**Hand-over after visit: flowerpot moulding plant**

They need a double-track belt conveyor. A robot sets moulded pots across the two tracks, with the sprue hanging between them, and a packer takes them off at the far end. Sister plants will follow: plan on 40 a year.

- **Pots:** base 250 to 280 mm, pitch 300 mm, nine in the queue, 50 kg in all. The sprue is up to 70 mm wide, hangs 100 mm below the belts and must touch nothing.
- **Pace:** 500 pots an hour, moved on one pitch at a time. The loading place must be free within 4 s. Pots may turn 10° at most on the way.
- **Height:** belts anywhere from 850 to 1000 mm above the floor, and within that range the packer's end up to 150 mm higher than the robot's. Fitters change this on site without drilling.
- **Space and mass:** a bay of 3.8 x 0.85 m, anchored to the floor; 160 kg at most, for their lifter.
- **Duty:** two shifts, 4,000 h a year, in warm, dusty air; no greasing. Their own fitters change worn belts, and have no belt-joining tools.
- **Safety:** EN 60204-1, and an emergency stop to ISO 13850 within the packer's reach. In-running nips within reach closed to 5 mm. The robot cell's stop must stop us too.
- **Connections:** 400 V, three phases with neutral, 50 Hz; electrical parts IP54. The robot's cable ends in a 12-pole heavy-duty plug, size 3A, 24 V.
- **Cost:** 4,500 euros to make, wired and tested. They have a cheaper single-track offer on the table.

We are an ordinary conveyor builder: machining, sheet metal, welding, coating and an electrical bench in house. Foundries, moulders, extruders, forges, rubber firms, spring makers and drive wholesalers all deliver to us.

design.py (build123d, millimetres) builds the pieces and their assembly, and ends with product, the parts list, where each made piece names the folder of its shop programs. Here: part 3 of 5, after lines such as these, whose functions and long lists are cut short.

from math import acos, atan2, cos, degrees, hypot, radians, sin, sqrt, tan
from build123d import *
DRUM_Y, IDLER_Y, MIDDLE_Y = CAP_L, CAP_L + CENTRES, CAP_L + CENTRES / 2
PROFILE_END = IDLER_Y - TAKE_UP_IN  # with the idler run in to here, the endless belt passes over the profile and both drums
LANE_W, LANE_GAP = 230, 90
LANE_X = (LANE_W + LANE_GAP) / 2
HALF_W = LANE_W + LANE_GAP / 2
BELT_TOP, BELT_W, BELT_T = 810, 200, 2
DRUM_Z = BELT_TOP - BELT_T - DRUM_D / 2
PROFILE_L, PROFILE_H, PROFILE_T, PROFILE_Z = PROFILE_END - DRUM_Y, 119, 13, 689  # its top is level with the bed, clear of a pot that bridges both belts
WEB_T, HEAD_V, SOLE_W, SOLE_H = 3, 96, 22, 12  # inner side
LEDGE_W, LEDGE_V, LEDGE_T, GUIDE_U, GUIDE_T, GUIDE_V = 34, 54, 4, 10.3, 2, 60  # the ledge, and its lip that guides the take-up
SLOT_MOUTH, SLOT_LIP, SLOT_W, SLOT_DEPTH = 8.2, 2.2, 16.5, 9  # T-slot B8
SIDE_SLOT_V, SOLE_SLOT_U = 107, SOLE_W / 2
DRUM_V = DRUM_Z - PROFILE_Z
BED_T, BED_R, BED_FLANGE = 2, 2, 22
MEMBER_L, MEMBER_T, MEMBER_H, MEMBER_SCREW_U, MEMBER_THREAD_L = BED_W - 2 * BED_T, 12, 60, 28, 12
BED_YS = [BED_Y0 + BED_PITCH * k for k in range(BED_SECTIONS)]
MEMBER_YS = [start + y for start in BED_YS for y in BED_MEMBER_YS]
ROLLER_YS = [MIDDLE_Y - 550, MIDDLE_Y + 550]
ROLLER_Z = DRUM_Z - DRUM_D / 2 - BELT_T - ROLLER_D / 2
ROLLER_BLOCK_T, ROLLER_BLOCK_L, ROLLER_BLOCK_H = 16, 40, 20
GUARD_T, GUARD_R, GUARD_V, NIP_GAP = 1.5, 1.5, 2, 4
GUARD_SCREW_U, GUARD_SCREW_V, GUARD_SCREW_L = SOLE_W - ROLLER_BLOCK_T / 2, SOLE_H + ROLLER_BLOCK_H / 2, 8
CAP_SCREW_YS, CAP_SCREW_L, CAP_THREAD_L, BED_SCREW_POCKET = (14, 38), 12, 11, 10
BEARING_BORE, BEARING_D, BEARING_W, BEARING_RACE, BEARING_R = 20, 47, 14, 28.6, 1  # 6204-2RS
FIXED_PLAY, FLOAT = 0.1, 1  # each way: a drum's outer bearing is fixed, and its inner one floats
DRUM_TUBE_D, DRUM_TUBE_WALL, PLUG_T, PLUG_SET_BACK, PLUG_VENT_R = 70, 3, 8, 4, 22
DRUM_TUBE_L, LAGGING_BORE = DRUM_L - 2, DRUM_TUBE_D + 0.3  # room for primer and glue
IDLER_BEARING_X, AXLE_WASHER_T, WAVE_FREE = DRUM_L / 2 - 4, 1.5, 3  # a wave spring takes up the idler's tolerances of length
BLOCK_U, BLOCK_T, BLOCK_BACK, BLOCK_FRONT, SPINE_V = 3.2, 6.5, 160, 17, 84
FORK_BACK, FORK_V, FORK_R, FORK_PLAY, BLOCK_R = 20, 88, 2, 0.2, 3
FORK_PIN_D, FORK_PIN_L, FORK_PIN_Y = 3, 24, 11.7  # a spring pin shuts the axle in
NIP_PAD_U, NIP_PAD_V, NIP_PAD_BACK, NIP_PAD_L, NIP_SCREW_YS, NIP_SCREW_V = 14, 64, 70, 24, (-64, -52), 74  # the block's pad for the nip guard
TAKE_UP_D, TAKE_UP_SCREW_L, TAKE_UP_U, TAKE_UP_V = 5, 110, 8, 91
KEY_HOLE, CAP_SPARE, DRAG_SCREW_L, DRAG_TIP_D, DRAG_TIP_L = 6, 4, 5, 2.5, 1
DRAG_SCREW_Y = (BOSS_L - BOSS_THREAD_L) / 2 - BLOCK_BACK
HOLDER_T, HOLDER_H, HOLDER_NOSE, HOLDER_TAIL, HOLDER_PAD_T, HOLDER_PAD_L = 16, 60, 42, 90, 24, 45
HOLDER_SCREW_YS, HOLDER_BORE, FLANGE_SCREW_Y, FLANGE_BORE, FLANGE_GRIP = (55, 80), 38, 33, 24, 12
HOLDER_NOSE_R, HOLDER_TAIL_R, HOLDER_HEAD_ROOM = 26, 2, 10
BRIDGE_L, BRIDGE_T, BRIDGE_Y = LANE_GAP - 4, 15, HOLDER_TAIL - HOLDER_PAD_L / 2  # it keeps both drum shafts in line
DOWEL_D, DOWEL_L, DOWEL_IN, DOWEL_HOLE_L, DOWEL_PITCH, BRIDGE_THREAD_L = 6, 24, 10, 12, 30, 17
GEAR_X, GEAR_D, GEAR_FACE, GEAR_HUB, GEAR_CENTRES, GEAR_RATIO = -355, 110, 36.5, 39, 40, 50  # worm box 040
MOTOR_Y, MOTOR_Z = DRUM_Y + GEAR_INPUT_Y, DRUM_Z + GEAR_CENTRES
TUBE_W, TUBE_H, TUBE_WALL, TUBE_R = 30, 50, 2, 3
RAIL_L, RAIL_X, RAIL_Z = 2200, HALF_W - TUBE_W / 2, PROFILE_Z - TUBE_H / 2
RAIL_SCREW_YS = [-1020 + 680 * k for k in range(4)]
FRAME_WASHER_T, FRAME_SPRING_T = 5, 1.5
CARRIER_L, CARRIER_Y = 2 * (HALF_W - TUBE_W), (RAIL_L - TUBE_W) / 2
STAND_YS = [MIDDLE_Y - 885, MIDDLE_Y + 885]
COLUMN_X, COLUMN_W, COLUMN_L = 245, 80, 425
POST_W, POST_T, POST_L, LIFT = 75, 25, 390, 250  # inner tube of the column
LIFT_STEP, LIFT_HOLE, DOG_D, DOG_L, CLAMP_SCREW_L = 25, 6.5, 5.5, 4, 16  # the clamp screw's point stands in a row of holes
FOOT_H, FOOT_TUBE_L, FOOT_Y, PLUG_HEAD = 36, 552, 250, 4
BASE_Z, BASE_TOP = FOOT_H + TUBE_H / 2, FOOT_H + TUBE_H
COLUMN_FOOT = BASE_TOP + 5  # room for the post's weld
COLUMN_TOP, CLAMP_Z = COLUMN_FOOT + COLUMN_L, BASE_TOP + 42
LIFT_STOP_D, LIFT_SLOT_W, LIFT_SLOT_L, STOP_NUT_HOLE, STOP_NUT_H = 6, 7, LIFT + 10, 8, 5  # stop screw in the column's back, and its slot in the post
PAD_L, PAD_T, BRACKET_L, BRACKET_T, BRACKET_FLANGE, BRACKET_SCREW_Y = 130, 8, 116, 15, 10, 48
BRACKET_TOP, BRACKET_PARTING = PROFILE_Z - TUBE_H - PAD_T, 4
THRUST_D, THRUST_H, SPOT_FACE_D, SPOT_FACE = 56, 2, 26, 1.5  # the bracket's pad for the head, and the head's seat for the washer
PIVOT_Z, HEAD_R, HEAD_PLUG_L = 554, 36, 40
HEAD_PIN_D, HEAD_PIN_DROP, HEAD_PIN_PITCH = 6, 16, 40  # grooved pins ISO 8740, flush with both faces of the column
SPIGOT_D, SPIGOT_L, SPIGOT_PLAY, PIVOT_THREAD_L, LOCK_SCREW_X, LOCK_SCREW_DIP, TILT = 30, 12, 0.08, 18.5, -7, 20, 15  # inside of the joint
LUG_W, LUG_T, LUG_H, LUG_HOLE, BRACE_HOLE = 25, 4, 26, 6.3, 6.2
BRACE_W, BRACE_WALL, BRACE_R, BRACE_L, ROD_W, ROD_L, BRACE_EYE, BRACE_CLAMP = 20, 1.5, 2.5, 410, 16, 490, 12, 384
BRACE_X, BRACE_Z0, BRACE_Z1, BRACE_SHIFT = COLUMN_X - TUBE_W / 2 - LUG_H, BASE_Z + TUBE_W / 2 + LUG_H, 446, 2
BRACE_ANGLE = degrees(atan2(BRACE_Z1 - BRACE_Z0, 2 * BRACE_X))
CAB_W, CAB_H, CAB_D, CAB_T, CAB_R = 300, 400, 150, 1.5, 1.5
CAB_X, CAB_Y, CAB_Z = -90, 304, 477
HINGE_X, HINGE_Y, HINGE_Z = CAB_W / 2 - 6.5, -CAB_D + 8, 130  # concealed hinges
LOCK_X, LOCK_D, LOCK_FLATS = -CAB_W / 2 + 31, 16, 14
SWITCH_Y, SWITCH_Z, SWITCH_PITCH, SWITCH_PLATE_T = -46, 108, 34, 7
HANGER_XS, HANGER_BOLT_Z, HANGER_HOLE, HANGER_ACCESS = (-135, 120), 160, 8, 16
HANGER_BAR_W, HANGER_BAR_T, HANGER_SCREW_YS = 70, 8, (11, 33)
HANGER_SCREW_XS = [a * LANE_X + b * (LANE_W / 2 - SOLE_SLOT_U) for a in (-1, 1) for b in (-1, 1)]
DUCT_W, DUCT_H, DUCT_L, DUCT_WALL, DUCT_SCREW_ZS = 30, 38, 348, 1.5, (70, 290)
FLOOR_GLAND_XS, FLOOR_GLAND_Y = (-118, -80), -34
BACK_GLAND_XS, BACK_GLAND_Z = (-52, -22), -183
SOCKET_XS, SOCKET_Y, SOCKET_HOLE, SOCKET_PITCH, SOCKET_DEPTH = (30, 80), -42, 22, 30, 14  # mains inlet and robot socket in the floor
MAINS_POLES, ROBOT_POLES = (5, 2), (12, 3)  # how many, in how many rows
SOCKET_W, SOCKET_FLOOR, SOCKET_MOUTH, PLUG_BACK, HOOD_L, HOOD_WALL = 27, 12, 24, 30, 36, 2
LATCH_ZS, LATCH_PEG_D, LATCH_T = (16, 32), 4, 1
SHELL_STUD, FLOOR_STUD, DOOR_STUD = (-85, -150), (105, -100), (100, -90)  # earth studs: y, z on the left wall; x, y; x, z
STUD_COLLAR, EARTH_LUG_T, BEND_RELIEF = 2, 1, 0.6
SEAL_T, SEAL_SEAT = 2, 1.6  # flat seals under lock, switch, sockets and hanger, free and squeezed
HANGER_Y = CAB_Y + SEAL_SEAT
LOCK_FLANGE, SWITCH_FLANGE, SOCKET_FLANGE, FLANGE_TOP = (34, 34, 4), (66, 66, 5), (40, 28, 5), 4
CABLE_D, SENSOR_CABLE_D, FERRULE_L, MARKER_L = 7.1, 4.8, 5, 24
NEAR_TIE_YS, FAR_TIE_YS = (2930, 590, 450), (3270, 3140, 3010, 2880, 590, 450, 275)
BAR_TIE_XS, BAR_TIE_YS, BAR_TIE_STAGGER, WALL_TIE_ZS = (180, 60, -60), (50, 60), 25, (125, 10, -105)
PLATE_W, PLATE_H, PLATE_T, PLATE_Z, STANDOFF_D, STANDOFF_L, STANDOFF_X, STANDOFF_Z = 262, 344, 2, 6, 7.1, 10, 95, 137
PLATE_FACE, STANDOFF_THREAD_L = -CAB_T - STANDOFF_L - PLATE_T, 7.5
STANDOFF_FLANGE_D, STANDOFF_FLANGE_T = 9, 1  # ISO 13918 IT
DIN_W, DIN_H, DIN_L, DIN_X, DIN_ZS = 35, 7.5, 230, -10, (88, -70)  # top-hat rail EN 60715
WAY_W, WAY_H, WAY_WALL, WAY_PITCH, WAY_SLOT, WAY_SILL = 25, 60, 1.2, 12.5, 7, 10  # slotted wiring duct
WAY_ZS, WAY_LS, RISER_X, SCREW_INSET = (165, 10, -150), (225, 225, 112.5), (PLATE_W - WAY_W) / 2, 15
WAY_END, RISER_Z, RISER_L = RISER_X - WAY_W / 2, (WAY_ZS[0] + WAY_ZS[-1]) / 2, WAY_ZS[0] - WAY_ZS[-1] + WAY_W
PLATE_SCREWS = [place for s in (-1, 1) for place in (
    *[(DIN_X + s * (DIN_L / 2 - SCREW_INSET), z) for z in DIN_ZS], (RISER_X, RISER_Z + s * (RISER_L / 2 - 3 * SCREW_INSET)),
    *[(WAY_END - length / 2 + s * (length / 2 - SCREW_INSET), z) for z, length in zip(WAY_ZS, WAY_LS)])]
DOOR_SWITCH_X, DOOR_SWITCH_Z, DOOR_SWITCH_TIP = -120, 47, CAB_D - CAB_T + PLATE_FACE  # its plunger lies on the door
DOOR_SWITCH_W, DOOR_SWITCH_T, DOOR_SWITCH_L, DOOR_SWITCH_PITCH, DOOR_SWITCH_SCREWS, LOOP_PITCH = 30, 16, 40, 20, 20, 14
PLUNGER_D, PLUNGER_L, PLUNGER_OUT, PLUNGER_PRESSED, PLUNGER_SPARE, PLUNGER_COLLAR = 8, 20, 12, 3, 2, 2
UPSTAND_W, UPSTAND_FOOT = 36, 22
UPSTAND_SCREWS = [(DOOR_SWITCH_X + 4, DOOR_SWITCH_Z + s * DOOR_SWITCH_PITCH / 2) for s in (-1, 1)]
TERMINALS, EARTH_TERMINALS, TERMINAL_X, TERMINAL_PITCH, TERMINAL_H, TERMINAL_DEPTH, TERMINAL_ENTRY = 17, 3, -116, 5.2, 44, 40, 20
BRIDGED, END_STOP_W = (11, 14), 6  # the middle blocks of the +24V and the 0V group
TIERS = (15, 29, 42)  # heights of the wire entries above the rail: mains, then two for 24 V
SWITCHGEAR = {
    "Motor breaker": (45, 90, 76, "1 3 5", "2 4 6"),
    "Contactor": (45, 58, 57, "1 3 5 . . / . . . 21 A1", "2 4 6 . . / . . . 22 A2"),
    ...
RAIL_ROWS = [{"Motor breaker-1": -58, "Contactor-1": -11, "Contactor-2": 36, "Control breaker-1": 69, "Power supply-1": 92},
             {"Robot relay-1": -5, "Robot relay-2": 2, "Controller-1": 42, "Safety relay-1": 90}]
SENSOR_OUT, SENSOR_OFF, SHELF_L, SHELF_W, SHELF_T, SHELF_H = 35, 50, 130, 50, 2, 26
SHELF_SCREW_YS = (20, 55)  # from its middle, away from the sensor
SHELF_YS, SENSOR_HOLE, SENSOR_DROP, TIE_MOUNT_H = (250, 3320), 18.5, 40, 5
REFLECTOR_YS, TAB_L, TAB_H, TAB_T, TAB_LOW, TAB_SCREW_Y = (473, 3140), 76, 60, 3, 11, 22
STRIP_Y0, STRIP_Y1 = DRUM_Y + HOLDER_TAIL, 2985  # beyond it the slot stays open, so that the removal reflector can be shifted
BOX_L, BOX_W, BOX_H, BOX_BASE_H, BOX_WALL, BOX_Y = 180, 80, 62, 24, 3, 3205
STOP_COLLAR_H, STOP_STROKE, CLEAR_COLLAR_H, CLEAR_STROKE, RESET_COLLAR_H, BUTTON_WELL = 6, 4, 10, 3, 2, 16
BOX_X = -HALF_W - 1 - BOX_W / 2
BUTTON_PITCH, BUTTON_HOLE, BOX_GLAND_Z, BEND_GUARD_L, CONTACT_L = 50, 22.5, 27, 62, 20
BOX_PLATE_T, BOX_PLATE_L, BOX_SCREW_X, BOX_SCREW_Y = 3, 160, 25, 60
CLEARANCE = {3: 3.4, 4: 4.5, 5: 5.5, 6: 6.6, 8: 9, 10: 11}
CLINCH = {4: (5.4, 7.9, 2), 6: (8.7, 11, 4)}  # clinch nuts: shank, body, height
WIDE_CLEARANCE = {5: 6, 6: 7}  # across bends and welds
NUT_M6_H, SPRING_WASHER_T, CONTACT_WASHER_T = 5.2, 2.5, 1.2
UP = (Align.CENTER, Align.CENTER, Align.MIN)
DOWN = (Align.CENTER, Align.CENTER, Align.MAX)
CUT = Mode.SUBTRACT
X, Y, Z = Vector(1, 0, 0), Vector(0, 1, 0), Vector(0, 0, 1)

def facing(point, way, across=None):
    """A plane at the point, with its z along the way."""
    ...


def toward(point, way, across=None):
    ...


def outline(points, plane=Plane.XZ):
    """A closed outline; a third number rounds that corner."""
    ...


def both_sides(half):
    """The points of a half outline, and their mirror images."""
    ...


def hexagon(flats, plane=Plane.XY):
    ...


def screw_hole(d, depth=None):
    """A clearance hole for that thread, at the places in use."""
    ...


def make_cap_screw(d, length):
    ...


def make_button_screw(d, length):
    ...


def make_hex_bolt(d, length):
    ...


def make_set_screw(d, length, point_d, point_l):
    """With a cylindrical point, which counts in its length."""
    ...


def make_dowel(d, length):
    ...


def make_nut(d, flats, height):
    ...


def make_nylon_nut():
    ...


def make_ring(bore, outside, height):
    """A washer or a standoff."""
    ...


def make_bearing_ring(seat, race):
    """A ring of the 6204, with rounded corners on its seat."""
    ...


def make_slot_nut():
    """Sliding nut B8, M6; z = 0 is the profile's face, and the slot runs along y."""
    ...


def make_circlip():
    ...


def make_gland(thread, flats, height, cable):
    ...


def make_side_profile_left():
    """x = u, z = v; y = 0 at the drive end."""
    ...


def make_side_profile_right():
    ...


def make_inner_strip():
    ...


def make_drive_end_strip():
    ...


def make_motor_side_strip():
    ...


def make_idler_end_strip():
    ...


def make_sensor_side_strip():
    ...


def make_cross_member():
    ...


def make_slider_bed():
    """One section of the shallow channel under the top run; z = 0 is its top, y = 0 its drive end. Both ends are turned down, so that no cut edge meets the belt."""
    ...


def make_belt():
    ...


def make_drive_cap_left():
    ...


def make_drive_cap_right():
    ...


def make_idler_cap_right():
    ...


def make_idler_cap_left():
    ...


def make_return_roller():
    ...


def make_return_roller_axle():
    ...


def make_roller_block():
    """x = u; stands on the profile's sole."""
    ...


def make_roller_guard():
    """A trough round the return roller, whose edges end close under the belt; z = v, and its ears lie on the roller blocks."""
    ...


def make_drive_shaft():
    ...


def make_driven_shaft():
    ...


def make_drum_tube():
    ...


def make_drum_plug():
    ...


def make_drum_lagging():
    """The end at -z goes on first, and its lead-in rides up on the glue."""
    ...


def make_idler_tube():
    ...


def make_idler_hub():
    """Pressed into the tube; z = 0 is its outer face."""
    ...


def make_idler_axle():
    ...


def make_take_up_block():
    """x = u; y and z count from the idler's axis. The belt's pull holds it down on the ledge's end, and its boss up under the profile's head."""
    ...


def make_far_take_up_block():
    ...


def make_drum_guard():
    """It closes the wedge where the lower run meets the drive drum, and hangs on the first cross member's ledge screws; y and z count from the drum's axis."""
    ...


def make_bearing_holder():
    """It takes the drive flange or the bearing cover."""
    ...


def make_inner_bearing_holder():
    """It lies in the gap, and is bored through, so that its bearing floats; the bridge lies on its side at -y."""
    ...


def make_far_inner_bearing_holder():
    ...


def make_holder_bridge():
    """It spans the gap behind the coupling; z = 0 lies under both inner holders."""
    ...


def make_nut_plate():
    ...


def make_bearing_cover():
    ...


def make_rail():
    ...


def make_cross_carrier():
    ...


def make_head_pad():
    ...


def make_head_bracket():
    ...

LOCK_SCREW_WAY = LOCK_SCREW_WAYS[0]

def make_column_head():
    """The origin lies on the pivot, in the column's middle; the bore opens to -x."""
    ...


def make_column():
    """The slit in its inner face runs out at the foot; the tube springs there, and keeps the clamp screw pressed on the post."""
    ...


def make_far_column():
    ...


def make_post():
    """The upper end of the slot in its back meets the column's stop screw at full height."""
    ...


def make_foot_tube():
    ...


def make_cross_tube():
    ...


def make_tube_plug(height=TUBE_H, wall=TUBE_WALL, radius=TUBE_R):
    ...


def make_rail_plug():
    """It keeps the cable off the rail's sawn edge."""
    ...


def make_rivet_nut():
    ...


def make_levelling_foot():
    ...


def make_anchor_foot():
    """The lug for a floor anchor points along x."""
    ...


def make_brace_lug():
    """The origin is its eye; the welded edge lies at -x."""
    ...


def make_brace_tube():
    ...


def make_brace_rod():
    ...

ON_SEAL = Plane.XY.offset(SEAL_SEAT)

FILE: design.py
def panel_socket():
    with BuildPart() as part:
        with BuildSketch(ON_SEAL):
            RectangleRounded(*SOCKET_FLANGE)
        extrude(amount=FLANGE_TOP - SEAL_SEAT)
        with Locations(ON_SEAL):
            Box(23, SOCKET_W, SOCKET_MOUTH - SEAL_SEAT, align=UP)
            Box(SOCKET_HOLE - 1, SOCKET_HOLE - 1, SOCKET_DEPTH + SEAL_SEAT, align=DOWN)
        with Locations((0, 0, SOCKET_MOUTH)):
            Box(19, 21, SOCKET_MOUTH - SOCKET_FLOOR, align=DOWN, mode=CUT)
        with GridLocations(SOCKET_PITCH, 0, 2, 1):
            Hole(1.7)
    return part.part


def socket_poles(count, rows):
    return [(7 - 14 * (k // rows) / ((count - 1) // rows), 5 - 10 * (k % rows) / (rows - 1)) for k in range(count)]


def make_mains_inlet():
    with BuildPart() as part:
        add(panel_socket())
        with Locations((0, 0, SOCKET_FLOOR)), Locations(*socket_poles(*MAINS_POLES)):
            Cylinder(1.25, 8, align=UP)
    return part.part


def make_robot_socket():
    with BuildPart() as part:
        add(panel_socket())
        with Locations((0, 0, SOCKET_FLOOR)), Locations(*socket_poles(*ROBOT_POLES)):
            Hole(0.8, 8)
        with Locations(*latch_pegs(LATCH_ZS[0])):
            Cylinder(LATCH_PEG_D / 2, 2 * LATCH_T, align=UP)
    return part.part


def latch_pegs(z):
    return [facing((0, s * SOCKET_W / 2, z), s * Y) for s in (-1, 1)]


def make_bridging_plug():
    """The pin insert, in the socket's coordinates."""
    with BuildPart() as part:
        with Locations((0, 0, SOCKET_MOUTH)):
            Box(18.6, 20.6, SOCKET_MOUTH - SOCKET_FLOOR - 0.5, align=DOWN)
            Box(SOCKET_W - 2 * HOOD_WALL, SOCKET_W - 2 * HOOD_WALL, PLUG_BACK - SOCKET_MOUTH, align=UP)
        with Locations((0, 0, SOCKET_FLOOR)), Locations(*socket_poles(*ROBOT_POLES)):
            Cylinder(0.8, 14)
    return part.part


def make_bridging_plug_hood():
    with BuildPart() as part:
        with Locations((0, 0, SOCKET_MOUTH)):
            Box(SOCKET_W, SOCKET_W, HOOD_L, align=UP)
            fillet([*part.edges().filter_by(Axis.Z), *part.edges().group_by(Axis.Z)[-1]], HOOD_WALL)
            Box(SOCKET_W - 2 * HOOD_WALL, SOCKET_W - 2 * HOOD_WALL, HOOD_L - HOOD_WALL, align=UP, mode=CUT)
        with Locations(*latch_pegs(LATCH_ZS[1])):
            Cylinder(LATCH_PEG_D / 2, 2 * LATCH_T, align=UP)
    return part.part


def make_plug_clip():
    """It draws the pegs of hood and socket together."""
    side, back = SOCKET_W / 2, SOCKET_W / 2 + 3
    with BuildPart() as part:
        extrude(outline(both_sides([(side + LATCH_T, back + LATCH_T, 2 * LATCH_T), (side + LATCH_T, -5), (side, -5), (side, back, LATCH_T)]),
                        facing((0, 0, SOCKET_MOUTH), Z, -Y)), side, both=True)
        with BuildSketch(Plane.XZ), Locations(*[(-LATCH_PEG_D, z) for z in LATCH_ZS]):
            SlotCenterToCenter(2 * LATCH_PEG_D, LATCH_PEG_D)
        extrude(amount=SOCKET_W, both=True, mode=CUT)
    return part.part


def make_socket_seal():
    with BuildPart() as part:
        with BuildSketch(ON_SEAL):
            RectangleRounded(*SOCKET_FLANGE)
            Rectangle(SOCKET_HOLE - 1, SOCKET_HOLE - 1, mode=CUT)
            with GridLocations(SOCKET_PITCH, 0, 2, 1):
                Circle(1.4, mode=CUT)
        extrude(amount=-SEAL_T)
    return part.part


def make_standoff():
    """A tapped weld stud, so that the back wall stays closed."""
    with BuildPart() as part:
        Cylinder(STANDOFF_D / 2, STANDOFF_L, align=DOWN)
        with Locations((0, 0, -STANDOFF_L)):
            Cylinder(STANDOFF_FLANGE_D / 2, STANDOFF_FLANGE_T, align=UP)
        Hole(2.5, STANDOFF_THREAD_L)
    return part.part


def make_mounting_plate():
    """Seen from the door, with the cabinet's middle as its origin; z = 0 is its front."""
    with BuildPart() as part:
        with BuildSketch(), Locations((0, PLATE_Z)):
            RectangleRounded(PLATE_W, PLATE_H, 4)
            with GridLocations(2 * STANDOFF_X, 2 * STANDOFF_Z, 2, 2):
                Circle(WIDE_CLEARANCE[5] / 2, mode=CUT)
        extrude(amount=-PLATE_T)
        with Locations(*PLATE_SCREWS, *UPSTAND_SCREWS):
            Hole(CLINCH[4][0] / 2)
    return part.part


def make_door_switch_bracket():
    """An upstand on the mounting plate, in the plate's coordinates."""
    face, top = DOOR_SWITCH_X - DOOR_SWITCH_T / 2, DOOR_SWITCH_TIP - PLUNGER_OUT
    back = face - PLATE_T
    with BuildPart() as part:
        extrude(outline([(back, 0, 2 * PLATE_T), (back + UPSTAND_FOOT, 0), (back + UPSTAND_FOOT, PLATE_T), (face, PLATE_T, PLATE_T), (face, top), (back, top)],
                        Plane.XZ.offset(-DOOR_SWITCH_Z)), UPSTAND_W / 2, both=True)
        fillet([*part.edges().filter_by(Axis.X).group_by(Axis.Z)[-1], *part.edges().filter_by(Axis.Z).group_by(Axis.X)[-1]], 3)
        with Locations(*UPSTAND_SCREWS):
            screw_hole(4)
        with Locations(facing((face, DOOR_SWITCH_Z, DOOR_SWITCH_TIP - DOOR_SWITCH_SCREWS), X)), GridLocations(DOOR_SWITCH_PITCH, 0, 2, 1):
            Hole(CLINCH[4][0] / 2)
    return part.part


def make_door_switch():
    """z = 0 is the plunger's tip, with the door shut."""
    with BuildPart() as part:
        with BuildSketch(Plane.XY.offset(-PLUNGER_OUT)):
            RectangleRounded(DOOR_SWITCH_T, DOOR_SWITCH_W, 1)
        extrude(amount=-DOOR_SWITCH_L)
        with Locations((0, 0, -PLUNGER_OUT)):
            Cylinder(PLUNGER_D / 2 + 2, PLUNGER_OUT / 2, align=UP)
        with Locations((0, 0, -PLUNGER_L - PLUNGER_SPARE)):
            Cylinder(PLUNGER_D / 2 + 0.03, PLUNGER_L, align=UP, mode=CUT)
            Cylinder(PLUNGER_D / 2 + 1.1, PLUNGER_SPARE + PLUNGER_COLLAR + PLUNGER_PRESSED, align=UP, mode=CUT)
        with Locations(facing((0, 0, -DOOR_SWITCH_SCREWS), X)), GridLocations(DOOR_SWITCH_PITCH, 0, 2, 1):
            Hole(2.15)
    return part.part


def make_door_switch_plunger():
    side, collar = PLUNGER_D / 2, PLUNGER_COLLAR - PLUNGER_L
    with BuildPart() as part:
        revolve(outline([(0, 0), (side, 0, 2), (side, collar), (side + 1, collar), (side + 1, -PLUNGER_L), (0, -PLUNGER_L)]), Axis.Z)
    return part.part


def make_device_rail():
    with BuildPart() as part:
        extrude(outline(both_sides([(13.5, 0), (13.5, DIN_H - 1), (DIN_W / 2, DIN_H - 1), (DIN_W / 2, DIN_H), (12.5, DIN_H), (12.5, 1)]), Plane.YZ), DIN_L / 2, both=True)
        with GridLocations(DIN_L - 2 * SCREW_INSET, 0, 2, 1):
            Hole(2.6)
    return part.part


def make_wiring_duct(length, inset=SCREW_INSET, junctions=()):
    """Along x; the fingers of the wall at +y are broken out where another duct joins."""
    side, neck, top = WAY_W / 2, WAY_H - 5, WAY_H - WAY_WALL
    half = [(side, 0), (side, neck), (side - 1.8, neck), (side - 1.8, WAY_H - 3), (side - WAY_WALL, WAY_H - 3), (side - WAY_WALL, top),
            (side - 3, top), (side - 3, neck - WAY_WALL), (side - WAY_WALL, neck - WAY_WALL), (side - WAY_WALL, 1)]
    with BuildPart() as part:
        extrude(outline(both_sides(half), Plane.YZ), length / 2, both=True)
        with Locations((0, 0, WAY_SILL)), GridLocations(WAY_PITCH, 0, int(length / WAY_PITCH), 1):
            Box(WAY_SLOT, WAY_W, WAY_H, align=UP, mode=CUT)
        for x in junctions:
            with Locations((x, side, WAY_SILL)):
                Box(WAY_W + WAY_SLOT / 2, WAY_W, WAY_H, align=UP, mode=CUT)
        with GridLocations(length - 2 * inset, 0, 2, 1):
            Hole(2.5, 1)
    return part.part


def make_duct_lid(length):
    """z = 0 is the duct's underside."""
    side = WAY_W / 2
    half = [(side, 0), (side, 4.8), (side - 1, 4.8), (side - 1.8, 3), (side - WAY_WALL, 3), (side - WAY_WALL, WAY_WALL)]
    with BuildPart() as part:
        extrude(outline([(y, WAY_H - down) for y, down in both_sides(half)], Plane.YZ), length / 2, both=True)
    return part.part


def rail_housing(width, height, depth, poles, entries):
    """A unit that snaps on the top-hat rail: clamp screws on each shoulder, wire entries above and below; z = 0 is the rail's front."""
    hook, shoulder, nose = DIN_W / 2, depth - 14, min(22.5, height / 2 - 11)
    with BuildPart() as part:
        extrude(outline(both_sides([(hook, 0), (hook, -1), (hook - 0.6, -1), (hook + 0.6, -4), (height / 2, -4), (height / 2, shoulder),
                                    (nose, shoulder), (nose, depth)]), Plane.YZ), width / 2, both=True)
        with Locations((0, 0, shoulder)), GridLocations(width / poles, height - 11, poles, 2):
            Hole(1.7, 3)
        if entries:
            with Locations(*entries):
                Box(3, 2, 3, mode=CUT)
    return part.part


def clamps_of(kind):
    """Each clamp's name, and the mouth of its wire entry."""
    width, height, depth, *faces = SWITCHGEAR[kind]
    return {name: Vector(width * ((k + 0.5) / len(tier.split()) - 0.5), s * height / 2, z)
            for s, face in zip((1, -1), faces) for z, tier in zip(TIERS, face.split("/")) for k, name in enumerate(tier.split()) if name != "."}


def make_switchgear(kind):
    width, height, depth, upper, lower = SWITCHGEAR[kind]
    with BuildPart() as part:
        add(rail_housing(width, height, depth, len(upper.split("/")[-1].split()), list(clamps_of(kind).values())))
        with Locations((0, 0, depth)):
            if kind.endswith("breaker"):  # toggle
                Box(0.7 * width, 8, 9, align=UP)
            else:  # window of the display or indicator
                Box(0.6 * width, 20, 1, mode=CUT)
    return part.part


def make_terminal():
    with BuildPart() as part:
        add(rail_housing(TERMINAL_PITCH - 0.2, TERMINAL_H, TERMINAL_DEPTH, 1, [(0, s * TERMINAL_H / 2, TERMINAL_ENTRY) for s in (-1, 1)]))
        with Locations((0, 0, TERMINAL_DEPTH)):  # shaft for a bridge
            Hole(1.25, 16)
    return part.part


def make_terminal_bridge():
    with BuildPart() as part:
        Box(3 * TERMINAL_PITCH - 1, 4, 5, align=UP)
        with GridLocations(TERMINAL_PITCH, 0, 3, 1):
            Cylinder(1.26, 15, align=DOWN)
    return part.part


def make_end_stop():
    return rail_housing(END_STOP_W, TERMINAL_H, 30, 1, [])


def make_earth_stud():
    with BuildPart() as part:
        revolve(outline([(0, 0), (7, 0), (7, STUD_COLLAR), (3, STUD_COLLAR), (3, 11.4), (2.4, 12), (0, 12)]), Axis.Z)
    return part.part


def make_earth_nut():
    with BuildPart() as part:
        Cylinder(7, 1.2, align=UP)
        extrude(hexagon(10), 6)
        Hole(3)
    return part.part


def make_trunking():
    """Along z; its back lies at x = 0, its open side at -x."""
    side = DUCT_W / 2
    half = [(side, 0), (side, 5 - DUCT_H), (side - 1.8, 5 - DUCT_H), (side - 1.8, 3 - DUCT_H), (side - 1.2, 3 - DUCT_H), (side - 1.2, DUCT_WALL - DUCT_H),
            (side - 3, DUCT_WALL - DUCT_H), (side - 3, 6.5 - DUCT_H), (side - DUCT_WALL, 6.5 - DUCT_H), (side - DUCT_WALL, -DUCT_WALL)]
    with BuildPart() as part:
        extrude(outline([(x, y) for y, x in both_sides(half)], Plane.XY), DUCT_L)
        with Locations(*[facing((0, 0, z), X) for z in DUCT_SCREW_ZS]):
            screw_hole(3, DUCT_WALL)
    return part.part


def make_trunking_lid():
    side = DUCT_W / 2
    half = [(side, 0), (side, 4.8), (side - 1, 4.8), (side - 1.8, 3), (side - 1.2, 3), (side - 1.2, DUCT_WALL)]
    with BuildPart() as part:
        extrude(outline([(x - DUCT_H, y) for y, x in both_sides(half)], Plane.XY), DUCT_L)
    return part.part


# ---------------------------------------------------------------- Light barriers and button box
def sensor_bracket(end):
    """Its leg lies on the profile at x = 0; z = 0 is the top of its shelf, and the sensor stands at that end (1 or -1)."""
    with BuildPart() as part:
        extrude(outline([(0, 0, 2 * SHELF_T), (SHELF_W, 0), (SHELF_W, -SHELF_T), (SHELF_T, -SHELF_T, SHELF_T), (SHELF_T, -SHELF_H), (0, -SHELF_H)]), SHELF_L / 2, both=True)
        fillet(part.edges().filter_by(Axis.Z).group_by(Axis.X)[-1], 5)
        with Locations((SENSOR_OUT, end * SENSOR_OFF, 0)):  # sensor M18
            Hole(SENSOR_HOLE / 2)
        with Locations(*[facing((0, -end * y, SIDE_SLOT_V - PROFILE_H), X) for y in SHELF_SCREW_YS]):
            screw_hole(6)
    return part.part


def make_loading_sensor_bracket():
    return sensor_bracket(-1)


def make_removal_sensor_bracket():
    return sensor_bracket(1)


def make_light_sensor():
    """It looks sideways, along x."""
    with BuildPart() as part:
        revolve(outline([(0, -SENSOR_DROP), (6, -SENSOR_DROP), (6, 10 - SENSOR_DROP), (9, 10 - SENSOR_DROP), (9, 30, 2), (0, 30)]), Axis.Z)
        with Locations(facing((7, 0, 18), X)):
            Box(18, 16, 3, align=UP, mode=CUT)
            Cylinder(5, 0.8, align=UP)
    return part.part


def make_reflector_bracket():
    """The origin lies between its screws."""
    with BuildPart() as part:
        with BuildSketch():
            with Locations((0, TAB_H / 2 - TAB_LOW)):
                RectangleRounded(TAB_L, TAB_H, 6)
            with GridLocations(2 * TAB_SCREW_Y, 0, 2, 1):
                Circle(CLEARANCE[6] / 2, mode=CUT)
        extrude(amount=TAB_T)
    return part.part


def make_reflector():
    with BuildPart() as part:
        with BuildSketch():
            RectangleRounded(TAB_L - 2, 28, 5)
        extrude(amount=5)
    return part.part


def make_button_plate():
    """The origin is the middle of the box's underside."""
    slot = -HALF_W + SOLE_SLOT_U - BOX_X
    with BuildPart() as part:
        extrude(outline([(x, s * BOX_PLATE_L / 2, 5) for x, s in ((4 - BOX_W / 2, -1), (slot + 11, -1), (slot + 11, 1), (4 - BOX_W / 2, 1))], Plane.XY), -BOX_PLATE_T)
        with GridLocations(2 * BOX_SCREW_X, 2 * BOX_SCREW_Y, 2, 2):
            screw_hole(4)
        with Locations(*[(slot, s * BOX_SCREW_Y) for s in (-1, 1)]):
            screw_hole(6)
    return part.part


def button_box(mode):
    """The hollow box, parted above the base and round the gland."""
    with BuildPart() as base:
        Box(BOX_W + 2, BOX_L + 2, BOX_BASE_H, align=UP)
        extrude(outline([(-22, 10), (22, 10), (14, BOX_GLAND_Z + 16, 15), (-14, BOX_GLAND_Z + 16, 15)], Plane.XZ.offset(BOX_L / 2 - 8)), 9)
    with BuildPart() as part:
        with BuildSketch():
            RectangleRounded(BOX_W, BOX_L, 8)
        extrude(amount=BOX_H)
        fillet(part.edges().group_by(Axis.Z)[-1], 4)
        with BuildSketch(Plane.XY.offset(BOX_WALL)):
            RectangleRounded(BOX_W - 2 * BOX_WALL, BOX_L - 2 * BOX_WALL, 16)
        extrude(amount=BOX_H - 2 * BOX_WALL, mode=CUT)
        add(base.part, mode=mode)
    return part.part


def make_button_box_base():
    with BuildPart() as part:
        add(button_box(Mode.INTERSECT))
        with GridLocations(2 * BOX_SCREW_X, 2 * BOX_SCREW_Y, 2, 2):
            Cylinder(5, 12, align=UP)
            Hole(2, 10)
        with Locations(facing((0, -BOX_L / 2, BOX_GLAND_Z), -Y)):
            Hole(8.2, BOX_WALL)
    return part.part


def make_button_box_lid():
    with BuildPart() as part:
        add(button_box(CUT))
        with Locations((0, 0, BOX_H)), GridLocations(0, BUTTON_PITCH, 1, 3):
            Hole(BUTTON_HOLE / 2, BOX_WALL)
        with Locations((0, 0, BOX_H)), GridLocations(BOX_W - 16, BOX_L - 16, 2, 2):  # captive screws
            Hole(3.5, 1.5)
            Cylinder(2.8, 1.5, align=DOWN)
            Box(6, 0.8, 2, mode=CUT)
    return part.part


def make_button_box_gland():
    with BuildPart() as part:
        add(make_gland(16, 22, 28, CABLE_D))
        revolve(outline([(0, 24), (8, 24), (6, BEND_GUARD_L, 1), (0, BEND_GUARD_L)]), Axis.Z)
        Hole(CABLE_D / 2)
    return part.part


def make_button_body(collar, height):
    with BuildPart() as part:
        revolve(outline([(0, -20), (11, -20), (11, 0), (collar / 2, 0), (collar / 2, height, 1), (8.03, height), (8.03, -BUTTON_WELL), (0, -BUTTON_WELL)]), Axis.Z)
    return part.part


def make_stop_button():
    low = STOP_COLLAR_H + STOP_STROKE
    with BuildPart() as part:
        revolve(outline([(0, -10), (8, -10), (8, low), (17, low), (16, 32), (19, 35), (19, 45, 4), (0, 48)]), Axis.Z)
    return part.part


def make_clearing_button():
    low = CLEAR_COLLAR_H + CLEAR_STROKE
    with BuildPart() as part:
        revolve(outline([(0, -10), (8, -10), (8, low), (11, low), (11, 30, 4), (0, 30)]), Axis.Z)
    return part.part


def make_reset_button():
    """It lies flush in its collar."""
    with BuildPart() as part:
        with Locations((0, 0, RESET_COLLAR_H)):
            Cylinder(8, RESET_COLLAR_H + BUTTON_WELL - CLEAR_STROKE, align=DOWN)
        fillet(part.edges().sort_by(Axis.Z)[-1], 0.5)
    return part.part


def make_contact_block():
    with BuildPart() as part:
        Box(36, CONTACT_L, 24, align=DOWN)
    return part.part


def make_tie_mount():
    """Snaps into a T-slot that runs along y; z = 0 is the profile's face."""
    leg = SLOT_MOUTH / 2
    with BuildPart() as part:
        extrude(outline(both_sides([(7, TIE_MOUNT_H), (8, 0), (leg, 0), (leg, -SLOT_LIP), (leg + 0.6, -SLOT_LIP), (leg - 0.5, -5), (leg - 1.3, -5), (leg - 1.3, 0)])), 6, both=True)
        with Locations((0, 0, TIE_MOUNT_H / 2)):
            Box(20, 5.5, 2, mode=CUT)
            Box(5.5, 20, 2, mode=CUT)
    return part.part


def make_tie_base():
    with BuildPart() as part:
        Box(19, 19, 1.5, align=UP)
        Box(10, 12, TIE_MOUNT_H, align=UP)
        with Locations((0, 0, TIE_MOUNT_H / 2)):
            Box(20, 5.5, 2, mode=CUT)
    return part.part


if __name__ == "__main__":
    # Places. A side is a profile's outer face and the way inward; both lists start at the motor.
    LANES = (-LANE_X, LANE_X)
    SIDES = [(lane - s * LANE_W / 2, s) for lane in LANES for s in (1, -1)]
    COLUMNS = [(-s * COLUMN_X, y, s) for y in STAND_YS for s in (1, -1)]
    PAIR = (-1, 1)

    def on(side, u, y, v):
        return Vector(side[0] + side[1] * u, y, PROFILE_Z + v)

    def turned(s):
        return Rot(0, 0, 90 - 90 * s)

    def cab(x, y, z):
        return Vector(CAB_X + x, CAB_Y + y, CAB_Z + z)

    def hanger(x, y, z):
        return Vector(CAB_X + x, HANGER_Y + y, CAB_Z + z)

    near_side, far_side, slot_z = SIDES[0], SIDES[3], PROFILE_Z + SIDE_SLOT_V
    drums = [toward((-s * LANE_X, DRUM_Y, DRUM_Z), s * X, s * Y) for s in (1, -1)]
    idlers = [toward((x, IDLER_Y, DRUM_Z), X) for x in LANES]
    holders = [toward(on(side, 0, DRUM_Y, DRUM_V), -side[1] * X) for side in SIDES]

    idler_ends = [toward(on(side, LANE_W / 2 - IDLER_BEARING_X, IDLER_Y, DRUM_V), -side[1] * X) for side in SIDES]
    bearings = [*[holder * Pos(0, 0, play) for holder, play in zip(holders, (FIXED_PLAY, FLOAT, FLOAT, FIXED_PLAY))], *[end * Pos(0, 0, -BEARING_W) for end in idler_ends]]
    rollers = [toward((x, y, ROLLER_Z), X) for x in LANES for y in ROLLER_YS]
    roller_ends = [(side, y) for k in (0, 2) for y in ROLLER_YS for side in SIDES[k:k + 2]]
    guard_screws = [toward(on(side, GUARD_SCREW_U, y + s * (ROLLER_BLOCK_L / 2 + GUARD_T), GUARD_SCREW_V), s * Y) for side, y in roller_ends for s in PAIR]
    nip_screws = [toward(on(side, NIP_PAD_U + BED_T, IDLER_Y + y, NIP_SCREW_V), side[1] * X) for side in SIDES for y in NIP_SCREW_YS]
    drag_screws = [toward(on(side, TAKE_UP_U + TAKE_UP_D / 2 + DRAG_SCREW_L, IDLER_Y + DRAG_SCREW_Y, TAKE_UP_V), side[1] * X) for side in SIDES]
    hubs = [toward((0, DRUM_Y, DRUM_Z), s * X, s * Y) for s in PAIR]
    bridge = Pos(0, DRUM_Y + BRIDGE_Y, DRUM_Z - HOLDER_H / 2)
    bridge_ends = [bridge * Pos(s * (LANE_GAP - HOLDER_PAD_T) / 2, 0) for s in PAIR]
    gear = Pos(GEAR_X, DRUM_Y, DRUM_Z)
    motor = Pos(GEAR_X, MOTOR_Y, MOTOR_Z)
    ring = toward((GEAR_X - GEAR_FACE, DRUM_Y, DRUM_Z), -X)

    frame_bolts = [*[on(side, SOLE_SLOT_U, MIDDLE_Y + y, 0) for side in (near_side, far_side) for y in RAIL_SCREW_YS],
                   *[on(side, SOLE_SLOT_U, MIDDLE_Y + s * CARRIER_Y, 0) for side in SIDES[1:3] for s in PAIR]]
    hanger_bolts = [Vector(x, HANGER_Y + y, PROFILE_Z) for x in HANGER_SCREW_XS for y in HANGER_SCREW_YS]
    box_bolts = [on(near_side, SOLE_SLOT_U, BOX_Y + s * BOX_SCREW_Y, 0) for s in PAIR]
    tab_bolts = [Vector(-HALF_W, y + s * TAB_SCREW_Y, slot_z) for y in REFLECTOR_YS for s in PAIR]
    shelf_bolts = [Vector(HALF_W, y - s * e, slot_z) for y, s in zip(SHELF_YS, PAIR) for e in SHELF_SCREW_YS]
    slot_nuts = [*[toward(p, -Z) for p in frame_bolts + hanger_bolts + box_bolts],
                 *[toward(p, -X, Z) for p in tab_bolts], *[toward(p, X, Z) for p in shelf_bolts]]
    sheet_screws = [toward(p + out * sheet, out) for bolts, out, sheet in ((tab_bolts, -X, TAB_T), (shelf_bolts, X, SHELF_T), (box_bolts, -Z, BOX_PLATE_T)) for p in bolts]
    ties = [on(side, SOLE_SLOT_U, y, 0) for side, ys in ((near_side, NEAR_TIE_YS), (far_side, FAR_TIE_YS)) for y in ys]
    bar_ties = [toward((x + k * BAR_TIE_STAGGER, HANGER_Y + y, PROFILE_Z - HANGER_BAR_T), -Z, Y) for k, y in enumerate(BAR_TIE_YS) for x in BAR_TIE_XS]
    wall_ties = [toward(cab(x, 0, z), Y) for x in BACK_GLAND_XS for z in WALL_TIE_ZS]
    rail_ends = [toward((s * RAIL_X, MIDDLE_Y + e * RAIL_L / 2, RAIL_Z), e * Y, -e * X) for s in PAIR for e in PAIR]

    brace_way = Vector(cos(radians(BRACE_ANGLE)), 0, sin(radians(BRACE_ANGLE)))
    brace_up = brace_way.cross(Y)
    brace_feet = [Vector(-BRACE_X, y + BRACE_SHIFT, BRACE_Z0) for y in STAND_YS]
    brace_heads = [Vector(BRACE_X, y + BRACE_SHIFT, BRACE_Z1) for y in STAND_YS]
    eyes = [eye for low, high in zip(brace_feet, brace_heads) for eye in ((low, BRACE_W, Z), (high, ROD_W, -X))]
    brace_clamps = [toward(p + brace_way * BRACE_CLAMP, brace_up, Y) for p in brace_feet]
    column_clamps = [toward((x, y, CLAMP_Z), -Y) for x, y, s in COLUMNS]
    height_stops = [toward((x, y + COLUMN_W / 2, CLAMP_Z), Y) for x, y, s in COLUMNS]
    head_pins = [toward((x - s * TUBE_W / 2, y + e * HEAD_PIN_PITCH / 2, COLUMN_TOP - HEAD_PIN_DROP), s * X) for x, y, s in COLUMNS for e in PAIR]
    bracket_screws = [toward((-s * (HALF_W - TUBE_W + BRACKET_T / 2), y + e * BRACKET_SCREW_Y, BRACKET_TOP - BRACKET_FLANGE), -Z) for x, y, s in COLUMNS for e in PAIR]
    pivots = [toward((x + s * (TUBE_W / 2 - SPOT_FACE), y, PIVOT_Z), s * X) for x, y, s in COLUMNS]
    tilt_locks = [toward((x + s * LOCK_SCREW_X, y, PIVOT_Z), LOCK_SCREW_WAY) for x, y, s in COLUMNS]
    foot_holes = [Pos(x, y + e * FOOT_Y, FOOT_H) for x, y, s in COLUMNS for e in PAIR]

    cabinet = Pos(CAB_X, CAB_Y, CAB_Z)
    plate = toward(cab(0, PLATE_FACE, 0), -Y)
    rows = [plate * Pos(0, z, DIN_H) for z in DIN_ZS]
    units = {copy: row * Pos(x, 0) for row, on_rail in zip(rows, RAIL_ROWS) for copy, x in on_rail.items()}
    terminals = [rows[1] * Pos(TERMINAL_X + TERMINAL_PITCH * k, 0) for k in range(EARTH_TERMINALS + TERMINALS)]
    ducts = [plate * Pos(WAY_END - length / 2, z) for z, length in zip(WAY_ZS, WAY_LS)]
    riser = plate * Pos(RISER_X, RISER_Z) * Rot(0, 0, 90)
    door_switch = plate * Pos(DOOR_SWITCH_X, DOOR_SWITCH_Z, DOOR_SWITCH_TIP)
    door_switch_holes = [door_switch * Pos(0, s * DOOR_SWITCH_PITCH / 2, -DOOR_SWITCH_SCREWS) for s in PAIR]
    earth_studs = [toward(cab(CAB_T - CAB_W / 2, *SHELL_STUD), X), toward(cab(*FLOOR_STUD, CAB_T - CAB_H / 2), Z), toward(cab(DOOR_STUD[0], CAB_T - CAB_D, DOOR_STUD[1]), Y)]
    plate_nuts = [plate * toward((x, z, -PLATE_T), -Z) for x, z in PLATE_SCREWS + UPSTAND_SCREWS]
    standoffs = [(a * STANDOFF_X, PLATE_Z + b * STANDOFF_Z) for a in PAIR for b in PAIR]
    cabinet_bolts = [(x, s * HANGER_BOLT_Z) for x in HANGER_XS for s in PAIR]
    hinges = [Pos(cab(HINGE_X, HINGE_Y, s * HINGE_Z)) for s in PAIR]
    lock = toward(cab(LOCK_X, -CAB_D, 0), -Y)
    switch = toward(cab(-CAB_W / 2, SWITCH_Y, SWITCH_Z), -X)
    switch_body = toward(cab(CAB_T - CAB_W / 2, SWITCH_Y, SWITCH_Z), X)
    sockets = [toward(cab(x, SOCKET_Y, -CAB_H / 2), -Z, Y) for x in SOCKET_XS]
    trunking = Pos(hanger(HANGER_XS[0] - TUBE_W / 2, TUBE_W / 2, -CAB_H / 2))
    box = Pos(BOX_X, BOX_Y, PROFILE_Z)
    buttons = [box * Pos(0, y, BOX_H) for y in (-BUTTON_PITCH, 0, BUTTON_PITCH)]
    large_glands = [*[toward(cab(x, FLOOR_GLAND_Y, -CAB_H / 2), -Z) for x in FLOOR_GLAND_XS], box * toward((0, -BOX_L / 2, BOX_GLAND_Z), -Y)]
    small_glands = [toward(cab(x, 0, BACK_GLAND_Z), Y) for x in BACK_GLAND_XS]
    tabs = [toward((-HALF_W, y, slot_z), -X, -Y) for y in REFLECTOR_YS]
    sensor_ys = [y + s * SENSOR_OFF for y, s in zip(SHELF_YS, PAIR)]
    sensors = [Pos(HALF_W + SENSOR_OUT, y, PROFILE_Z + PROFILE_H) * Rot(0, 0, degrees(atan2(to - y, -2 * HALF_W - SENSOR_OUT)))
               for y, to in zip(sensor_ys, REFLECTOR_YS)]

    def each(piece, places):
        return [place * piece for place in places]

    assembly = Compound(children=[
        *each(make_rail(), [Pos(-s * RAIL_X, MIDDLE_Y, RAIL_Z) * turned(s) for s in (1, -1)]),  # Rail
        *each(make_rail_plug(), rail_ends),  # Rail plug
        *each(make_cross_carrier(), [Pos(0, MIDDLE_Y + s * CARRIER_Y, RAIL_Z) * Rot(0, 0, 90) for s in PAIR]),  # Cross carrier
        *each(make_head_pad(), [Pos(-s * RAIL_X, y, BRACKET_TOP) * turned(s) for x, y, s in COLUMNS]),  # Head pad
        *each(make_head_bracket(), [Pos(-s * HALF_W, y, PIVOT_Z) * turned(s) for x, y, s in COLUMNS]),  # Head bracket
        *each(make_cap_screw(6, 16), bracket_screws),  # Head bracket screw
        *each(make_column_head(), [Pos(x, y, PIVOT_Z) * turned(s) for x, y, s in COLUMNS]),  # Column head
        *each(make_ring(10.5, 23, SPRING_WASHER_T), pivots),  # Pivot washer
        *each(make_hex_bolt(10, 35), [p * Pos(0, 0, SPRING_WASHER_T) for p in pivots]),  # Pivot bolt
        *each(make_cap_screw(6, 25), [p * Pos(0, 0, (SPIGOT_D - SPIGOT_PLAY) / 2 + 25) for p in tilt_locks]),  # Tilt lock screw
        *each(make_column(), [Pos(-COLUMN_X, y, COLUMN_FOOT) for y in STAND_YS]),  # Column
        *each(make_far_column(), [Pos(COLUMN_X, y, COLUMN_FOOT) for y in STAND_YS]),  # Far column
        *each(make_dowel(HEAD_PIN_D, TUBE_W), head_pins),  # Column head pin
        *each(make_nut(8, 14, 6.5), [p * Pos(0, 0, COLUMN_W / 2) for p in column_clamps]),  # Weld nut
        *each(make_nut(8, 14, 6.5), [p * Pos(0, 0, BRACE_W / 2) for p in brace_clamps]),  # Brace weld nut
        *each(make_set_screw(8, CLAMP_SCREW_L, DOG_D, DOG_L), [p * Pos(0, 0, POST_W / 2 - DOG_L + CLAMP_SCREW_L) for p in column_clamps]),  # Column clamp screw
        *each(make_nut(LIFT_STOP_D, 11, STOP_NUT_H), height_stops),  # Stop weld nut
        *each(make_button_screw(LIFT_STOP_D, 12), [p * Pos(0, 0, STOP_NUT_H) for p in height_stops]),  # Height stop screw, thread lock
        *each(make_post(), [Pos(x, y, BASE_TOP) for x, y, s in COLUMNS]),  # Post
        *each(make_foot_tube(), [Pos(x, y, BASE_Z) for x, y, s in COLUMNS]),  # Foot tube
        *each(make_cross_tube(), [Pos(0, y, BASE_Z) for y in STAND_YS]),  # Cross tube
        *each(make_tube_plug(), [toward((x, y + e * FOOT_TUBE_L / 2, BASE_Z), e * Y) for x, y, s in COLUMNS for e in PAIR]),  # Tube plug
        *each(make_rivet_nut(), foot_holes),  # Rivet nut
        *each(make_nut(10, 16, 5), [p * Pos(0, 0, -6.5) for p in foot_holes]),  # Foot lock nut
        *each(make_levelling_foot(), [Pos(x, y + s * FOOT_Y, 0) for x, y, s in COLUMNS]),  # Levelling foot
        *each(make_anchor_foot(), [Pos(x, y - s * FOOT_Y, 0) * Rot(0, 0, 90 * s) for x, y, s in COLUMNS]),  # Anchor foot
        *each(make_brace_lug(), [toward(p - Y * (w / 2), -Y, way) for p, w, way in eyes]),  # Brace lug
        *each(make_cap_screw(6, 35), [toward(p - Y * (BRACE_W / 2 + LUG_T), -Y) for p in brace_feet]),  # Brace pin
        *each(make_cap_screw(6, 30), [toward(p - Y * (ROD_W / 2 + LUG_T), -Y) for p in brace_heads]),  # Brace rod pin
        *each(make_nylon_nut(), [toward(p + Y * (w / 2), Y) for p, w, way in eyes]),  # Brace pin nut
        *each(make_brace_tube(), [toward(p, brace_way, brace_up) for p in brace_feet]),  # Brace tube
        *each(make_brace_rod(), [toward(p, -brace_way, brace_up) for p in brace_heads]),  # Brace rod
        *each(make_hex_bolt(8, 20), [p * Pos(0, 0, ROD_W / 2 + 20) for p in brace_clamps]),  # Brace clamp bolt

        *each(make_side_profile_left(), [Pos(on(side, 0, DRUM_Y, 0)) for side in SIDES[::2]]),  # Side profile left
        *each(make_side_profile_right(), [Pos(on(side, 0, DRUM_Y, 0)) for side in SIDES[1::2]]),  # Side profile right
        *each(make_slider_bed(), [Pos(x, y, BELT_TOP - BELT_T) for x in LANES for y in BED_YS]),  # Slider bed
        *each(make_cross_member(), [Pos(x, y, PROFILE_Z + LEDGE_V) for x in LANES for y in MEMBER_YS]),  # Cross member
        *each(make_cap_screw(5, 16), [toward(on(side, SLOT_DEPTH, y, SIDE_SLOT_V), -side[1] * X) for side in SIDES for y in MEMBER_YS]),  # Bed screw
        *each(make_drum_guard(), [Pos(x, DRUM_Y, DRUM_Z) for x in LANES]),  # Drum guard
        *each(make_cap_screw(5, 14), [toward(on(side, MEMBER_SCREW_U, y, LEDGE_V - LEDGE_T - BED_T * (y == MEMBER_YS[0])), -Z) for side in SIDES for y in MEMBER_YS]),  # Ledge screw
        *each(make_slot_nut(), slot_nuts),  # Slot nut
        *each(make_ring(6.4, 14, FRAME_WASHER_T), [toward(p - Z * TUBE_WALL, -Z) for p in frame_bolts]),  # Frame washer
        *each(make_ring(6.4, 14, FRAME_SPRING_T), [toward(p - Z * (TUBE_WALL + FRAME_WASHER_T), -Z) for p in frame_bolts]),  # Frame spring washer
        *each(make_cap_screw(6, 16), [toward(p - Z * (TUBE_WALL + FRAME_WASHER_T + FRAME_SPRING_T), -Z) for p in frame_bolts]),  # Frame screw, thread lock
        *each(make_belt(), [Pos(x, MIDDLE_Y, DRUM_Z) for x in LANES]),  # Belt
        *each(make_drive_cap_left(), [Pos(on(side, 0, DRUM_Y, 0)) for side in SIDES[::2]]),  # Drive cap left
        *each(make_drive_cap_right(), [Pos(on(side, 0, DRUM_Y, 0)) for side in SIDES[1::2]]),  # Drive cap right
        *each(make_idler_cap_left(), [Pos(on(side, 0, PROFILE_END, 0)) * turned(-1) for side in SIDES[::2]]),  # Idler cap left
        *each(make_idler_cap_right(), [Pos(on(side, 0, PROFILE_END, 0)) * turned(-1) for side in SIDES[1::2]]),  # Idler cap right
        *each(make_cap_screw(4, CAP_SCREW_L), [toward(on(side, SOLE_SLOT_U, y, SLOT_DEPTH), -Z) for side in SIDES for e in CAP_SCREW_YS for y in (DRUM_Y + e, PROFILE_END - e)]),  # End cap screw
        *each(make_inner_strip(), [Pos(SIDES[1][0], PROFILE_END, slot_z) * turned(-1), Pos(SIDES[2][0], STRIP_Y0, slot_z)]),  # Inner strip
        Pos(-HALF_W, STRIP_Y0, slot_z) * make_drive_end_strip(),  # Drive end strip-1
        Pos(-HALF_W, REFLECTOR_YS[0] + TAB_L / 2, slot_z) * make_motor_side_strip(),  # Motor side strip-1
        Pos(-HALF_W, REFLECTOR_YS[1] + TAB_L / 2, slot_z) * make_idler_end_strip(),  # Idler end strip-1
        Pos(HALF_W, SHELF_YS[1] - SHELF_L / 2, slot_z) * turned(-1) * make_sensor_side_strip(),  # Sensor side strip-1
        *each(make_return_roller(), rollers),  # Return roller
        *each(make_return_roller_axle(), rollers),  # Return roller axle
        *each(make_roller_block(), [Pos(on(side, 0, y, SOLE_H)) * turned(side[1]) for side, y in roller_ends]),  # Roller block
        *each(make_cap_screw(4, 12), [toward(on(side, SOLE_SLOT_U, y, SLOT_DEPTH), -Z) for side, y in roller_ends]),  # Roller block screw
        *each(make_roller_guard(), [Pos(x, y, PROFILE_Z) for x in LANES for y in ROLLER_YS]),  # Roller guard
        *each(make_button_screw(4, GUARD_SCREW_L), guard_screws),  # Roller guard screw

        drums[0] * make_drive_shaft(),  # Drive shaft-1
        drums[1] * make_driven_shaft(),  # Driven shaft-1
        *each(make_drum_tube(), drums),  # Drum tube
        *each(make_drum_plug(), [p * Pos(0, 0, s * ((DRUM_TUBE_L - PLUG_T) / 2 - PLUG_SET_BACK)) for p in drums for s in PAIR]),  # Drum plug
        *each(make_drum_lagging(), drums),  # Drum lagging
        *each(make_bearing_ring(BEARING_BORE, BEARING_RACE), bearings),  # Bearing inner ring
        *each(make_bearing_ring(BEARING_D, BEARING_RACE + 0.6), bearings),  # Bearing outer ring
        *each(make_bearing_holder(), holders[::3]),  # Bearing holder
        holders[1] * make_inner_bearing_holder(),  # Inner bearing holder-1
        holders[2] * make_far_inner_bearing_holder(),  # Far inner bearing holder-1
        bridge * make_holder_bridge(),  # Holder bridge-1
        *each(make_dowel(DOWEL_D, DOWEL_L), [p * Pos(0, s * DOWEL_PITCH / 2, DOWEL_IN - DOWEL_L) for p in bridge_ends for s in PAIR]),  # Bridge dowel
        *each(make_hex_bolt(8, 30), [p * toward((0, 0, -BRIDGE_T), -Z) for p in bridge_ends]),  # Bridge bolt, thread lock
        *each(make_nut_plate(), [toward(on(side, WEB_T, DRUM_Y, DRUM_V), side[1] * X) for side in SIDES]),  # Nut plate
        *each(make_cap_screw(8, 25), [p * Pos(y, 0, HOLDER_PAD_T - HOLDER_HEAD_ROOM) for p in holders for y in HOLDER_SCREW_YS]),  # Holder screw, thread lock
        holders[3] * Pos(0, 0, HOLDER_T) * make_bearing_cover(),  # Bearing cover-1
        *each(make_button_screw(6, 12), [holders[3] * Pos(s * FLANGE_SCREW_Y, 0, HOLDER_T + SHELF_T) for s in PAIR]),  # Bearing cover screw
        *each(make_idler_tube(), idlers),  # Idler tube
        *each(make_idler_axle(), idlers),  # Idler axle
        *each(make_idler_hub(), idler_ends),  # Idler hub
        *each(make_ring(BEARING_BORE + 0.1, 28, AXLE_WASHER_T), idler_ends[::2]),  # Idler washer
        *each(make_ring(BEARING_BORE + 0.5, 27, AXLE_WASHER_T), idler_ends[1::2]),  # Idler wave washer
        *each(make_circlip(), [p * Pos(0, 0, AXLE_WASHER_T) for p in idler_ends]),  # Circlip
        *each(make_take_up_block(), [Pos(on(side, 0, IDLER_Y, DRUM_V)) for side in SIDES[::2]]),  # Take-up block
        *each(make_far_take_up_block(), [Pos(on(side, 0, IDLER_Y, DRUM_V)) for side in SIDES[1::2]]),  # Far take-up block
        *each(make_ring(0.6 * FORK_PIN_D, FORK_PIN_D, FORK_PIN_L), [toward(on(side, BLOCK_U + BLOCK_T / 2, IDLER_Y + FORK_PIN_Y, FORK_V), -Z) for side in SIDES]),  # Fork pin
